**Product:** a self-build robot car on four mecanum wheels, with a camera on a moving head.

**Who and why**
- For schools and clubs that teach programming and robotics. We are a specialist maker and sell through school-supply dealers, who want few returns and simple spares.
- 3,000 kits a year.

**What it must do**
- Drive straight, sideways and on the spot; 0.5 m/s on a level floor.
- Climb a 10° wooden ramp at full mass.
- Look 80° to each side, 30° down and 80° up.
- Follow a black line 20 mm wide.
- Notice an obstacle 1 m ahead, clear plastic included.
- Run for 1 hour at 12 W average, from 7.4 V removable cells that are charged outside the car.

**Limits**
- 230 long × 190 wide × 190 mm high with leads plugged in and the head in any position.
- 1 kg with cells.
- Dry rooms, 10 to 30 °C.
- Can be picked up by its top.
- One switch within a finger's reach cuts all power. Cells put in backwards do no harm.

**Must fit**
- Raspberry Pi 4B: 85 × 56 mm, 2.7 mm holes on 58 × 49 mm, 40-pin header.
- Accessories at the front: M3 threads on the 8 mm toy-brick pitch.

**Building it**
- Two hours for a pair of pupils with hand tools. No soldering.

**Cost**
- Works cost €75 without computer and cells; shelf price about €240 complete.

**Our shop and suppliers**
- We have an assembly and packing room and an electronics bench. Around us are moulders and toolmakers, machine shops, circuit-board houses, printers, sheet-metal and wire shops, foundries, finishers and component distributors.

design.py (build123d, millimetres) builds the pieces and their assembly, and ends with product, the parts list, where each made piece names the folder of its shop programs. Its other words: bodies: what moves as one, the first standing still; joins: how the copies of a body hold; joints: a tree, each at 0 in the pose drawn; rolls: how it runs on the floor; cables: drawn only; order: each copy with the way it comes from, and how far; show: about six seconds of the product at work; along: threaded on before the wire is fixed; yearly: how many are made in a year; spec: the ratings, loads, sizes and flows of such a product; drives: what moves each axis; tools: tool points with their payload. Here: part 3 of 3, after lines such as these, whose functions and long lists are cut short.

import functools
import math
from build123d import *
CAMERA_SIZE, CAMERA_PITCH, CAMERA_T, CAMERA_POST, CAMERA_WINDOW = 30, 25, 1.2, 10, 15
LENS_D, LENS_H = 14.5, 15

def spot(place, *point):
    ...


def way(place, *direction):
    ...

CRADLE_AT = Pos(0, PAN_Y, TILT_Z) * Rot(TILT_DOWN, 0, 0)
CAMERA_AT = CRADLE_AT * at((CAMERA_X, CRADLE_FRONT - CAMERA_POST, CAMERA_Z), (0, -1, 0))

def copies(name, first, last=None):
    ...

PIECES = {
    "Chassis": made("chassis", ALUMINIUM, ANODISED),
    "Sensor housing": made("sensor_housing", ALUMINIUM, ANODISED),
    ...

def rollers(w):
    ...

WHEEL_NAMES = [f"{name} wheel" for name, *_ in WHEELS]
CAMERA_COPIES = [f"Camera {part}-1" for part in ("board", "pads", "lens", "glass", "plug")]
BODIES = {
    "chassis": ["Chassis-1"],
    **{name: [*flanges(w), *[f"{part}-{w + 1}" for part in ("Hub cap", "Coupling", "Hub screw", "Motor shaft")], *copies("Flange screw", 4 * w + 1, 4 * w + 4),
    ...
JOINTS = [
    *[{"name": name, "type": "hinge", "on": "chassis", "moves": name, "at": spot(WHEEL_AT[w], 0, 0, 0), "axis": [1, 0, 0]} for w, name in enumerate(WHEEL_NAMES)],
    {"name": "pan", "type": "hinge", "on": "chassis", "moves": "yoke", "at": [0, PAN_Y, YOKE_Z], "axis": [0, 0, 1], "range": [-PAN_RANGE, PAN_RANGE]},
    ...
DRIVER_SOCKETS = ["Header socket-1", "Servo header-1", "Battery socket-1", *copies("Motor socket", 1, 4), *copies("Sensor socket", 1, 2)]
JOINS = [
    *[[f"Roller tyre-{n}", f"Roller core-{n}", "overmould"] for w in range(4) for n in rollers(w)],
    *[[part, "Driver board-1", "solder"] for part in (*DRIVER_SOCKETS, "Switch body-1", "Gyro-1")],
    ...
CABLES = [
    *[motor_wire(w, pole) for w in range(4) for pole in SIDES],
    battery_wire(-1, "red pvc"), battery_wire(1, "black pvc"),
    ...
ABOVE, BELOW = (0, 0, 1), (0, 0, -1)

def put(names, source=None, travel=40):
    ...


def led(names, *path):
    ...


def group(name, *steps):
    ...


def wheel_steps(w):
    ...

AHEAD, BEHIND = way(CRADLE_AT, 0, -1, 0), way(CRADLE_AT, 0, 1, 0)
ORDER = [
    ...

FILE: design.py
    put("Thermal pad-1", ABOVE, 55), put("@computer", ABOVE, 55), put(copies("Driver post", 1, 4), ABOVE, 45),
    group("driver", put("Driver board-1"), put("Gyro-1", ABOVE, 10), put(DRIVER_SOCKETS[0], BELOW, 10), put(DRIVER_SOCKETS[1:], ABOVE, 10), put(["Switch body-1", "Switch lever-1"], ABOVE, 10)),
    put("@driver", ABOVE, 45), put(copies("Driver screw", 1, 4), ABOVE),
    *[step for w in range(4) for step in wheel_steps(w)],
    group("yoke", put("Yoke-1"), put("Pan horn-1", ABOVE), put(copies("Horn screw", 1, 2), ABOVE)),
    put("@yoke", ABOVE, 15), put("Spline screw-1", ABOVE),
    group("cradle", put("Cradle-1"), put(copies("Camera post", 1, 4), AHEAD, 10), put(copies("Camera screw", 1, 4), BEHIND, 45), put(CAMERA_COPIES, AHEAD, 15), put(copies("Camera screw", 5, 8), AHEAD, 20),
          led(["Servo case-2", "Servo output-2"], (9, 0, 0), way(CRADLE_AT, 0, 40, 0)), put(copies("Servo spacer", 1, 2), way(CRADLE_AT, 0, 0, 1), 25),
          put(copies("Tilt servo screw", 1, 2), (-1, 0, 0), 15), put(copies("Servo nut", 3, 4), (1, 0, 0), 20),
          put("Tie mount-1", way(CRADLE_AT, 0, 0, 1), 20), {"put": ["Cable tie-1"], "in_place": "tied"}),
    led("@cradle", (1.9, 0, 0), (0, 0, 40)), put("Tilt horn-1", (-1, 0, 0), 10), put(["Spline screw-2", *copies("Horn screw", 3, 4)], (-1, 0, 0), 10),
    put("Pivot rivet-1", (1, 0, 0), 12),
    put(["Battery plug-1", *copies("Motor plug", 1, 4), *copies("Sensor plug", 1, 2), "Servo plug-1"], ABOVE), put("Servo plug-2", ABOVE), put("USB plug-1", (0, 1, 0), 15),
    group("cover", put("Cover-1"), put("Tie mount-2", BELOW)),
    put("@cover", ABOVE), put(copies("Cover screw", 1, 4), ABOVE, 10), {"put": ["Cable tie-2"], "in_place": "tied"},
    put(copies("Cell", 1, 2), BELOW), {"put": ["Cell strap-1"], "in_place": "threaded"},  # it lies open in its slots from the start, and is closed now
]

product = {
    "name": "TurboPi mecanum camera car",
    "yearly": 3000,
    "pieces": PIECES,
    "bodies": BODIES,
    "joins": JOINS,
    "joints": JOINTS,
    "drives": [
        *[{"joint": name, "by": [f"Gearbox-{w + 1}", f"Motor shaft-{w + 1}"], "rated": 0.02, "peak": 0.08, "speed": 1200} for w, name in enumerate(WHEEL_NAMES)],
        *[{"joint": name, "by": [f"Servo case-{k}", f"Servo output-{k}"], "rated": 0.05, "peak": 0.15, "speed": 500} for k, name in ((1, "pan"), (2, "tilt"))],
    ],
    "tools": [{"on": "Camera lens-1", "at": spot(CAMERA_AT, 0, 0, CAMERA_T + LENS_H), "payload_kg": 0}],  # the head carries its camera and nothing else
    "rolls": {"along": [0, -1, 0], "wheels": [[name, *[f"Roller tyre-{n}" for n in rollers(w)]] for w, name in enumerate(WHEEL_NAMES)]},  # it also moves sideways and turns on the spot
    "cables": CABLES,
    "order": ORDER,
    "show": [
        {"move": {"roll": 200}, "seconds": 1.5},
        {"move": {"tilt": -60, "pan": 70}, "seconds": 1},
        {"move": {"pan": -70}, "seconds": 1.3},
        {"move": {"pan": 0, "tilt": 0}, "seconds": 1},
        {"move": {"roll": 0}, "seconds": 1.5},
    ],
    "spec": {"size": [162, 187, 139], "grams": 880, "volts": 7.4, "watts": 12, "run_hours": 1, "hot": {"Heat sink-1": 70}},  # size: with the head level, without the USB plug
}
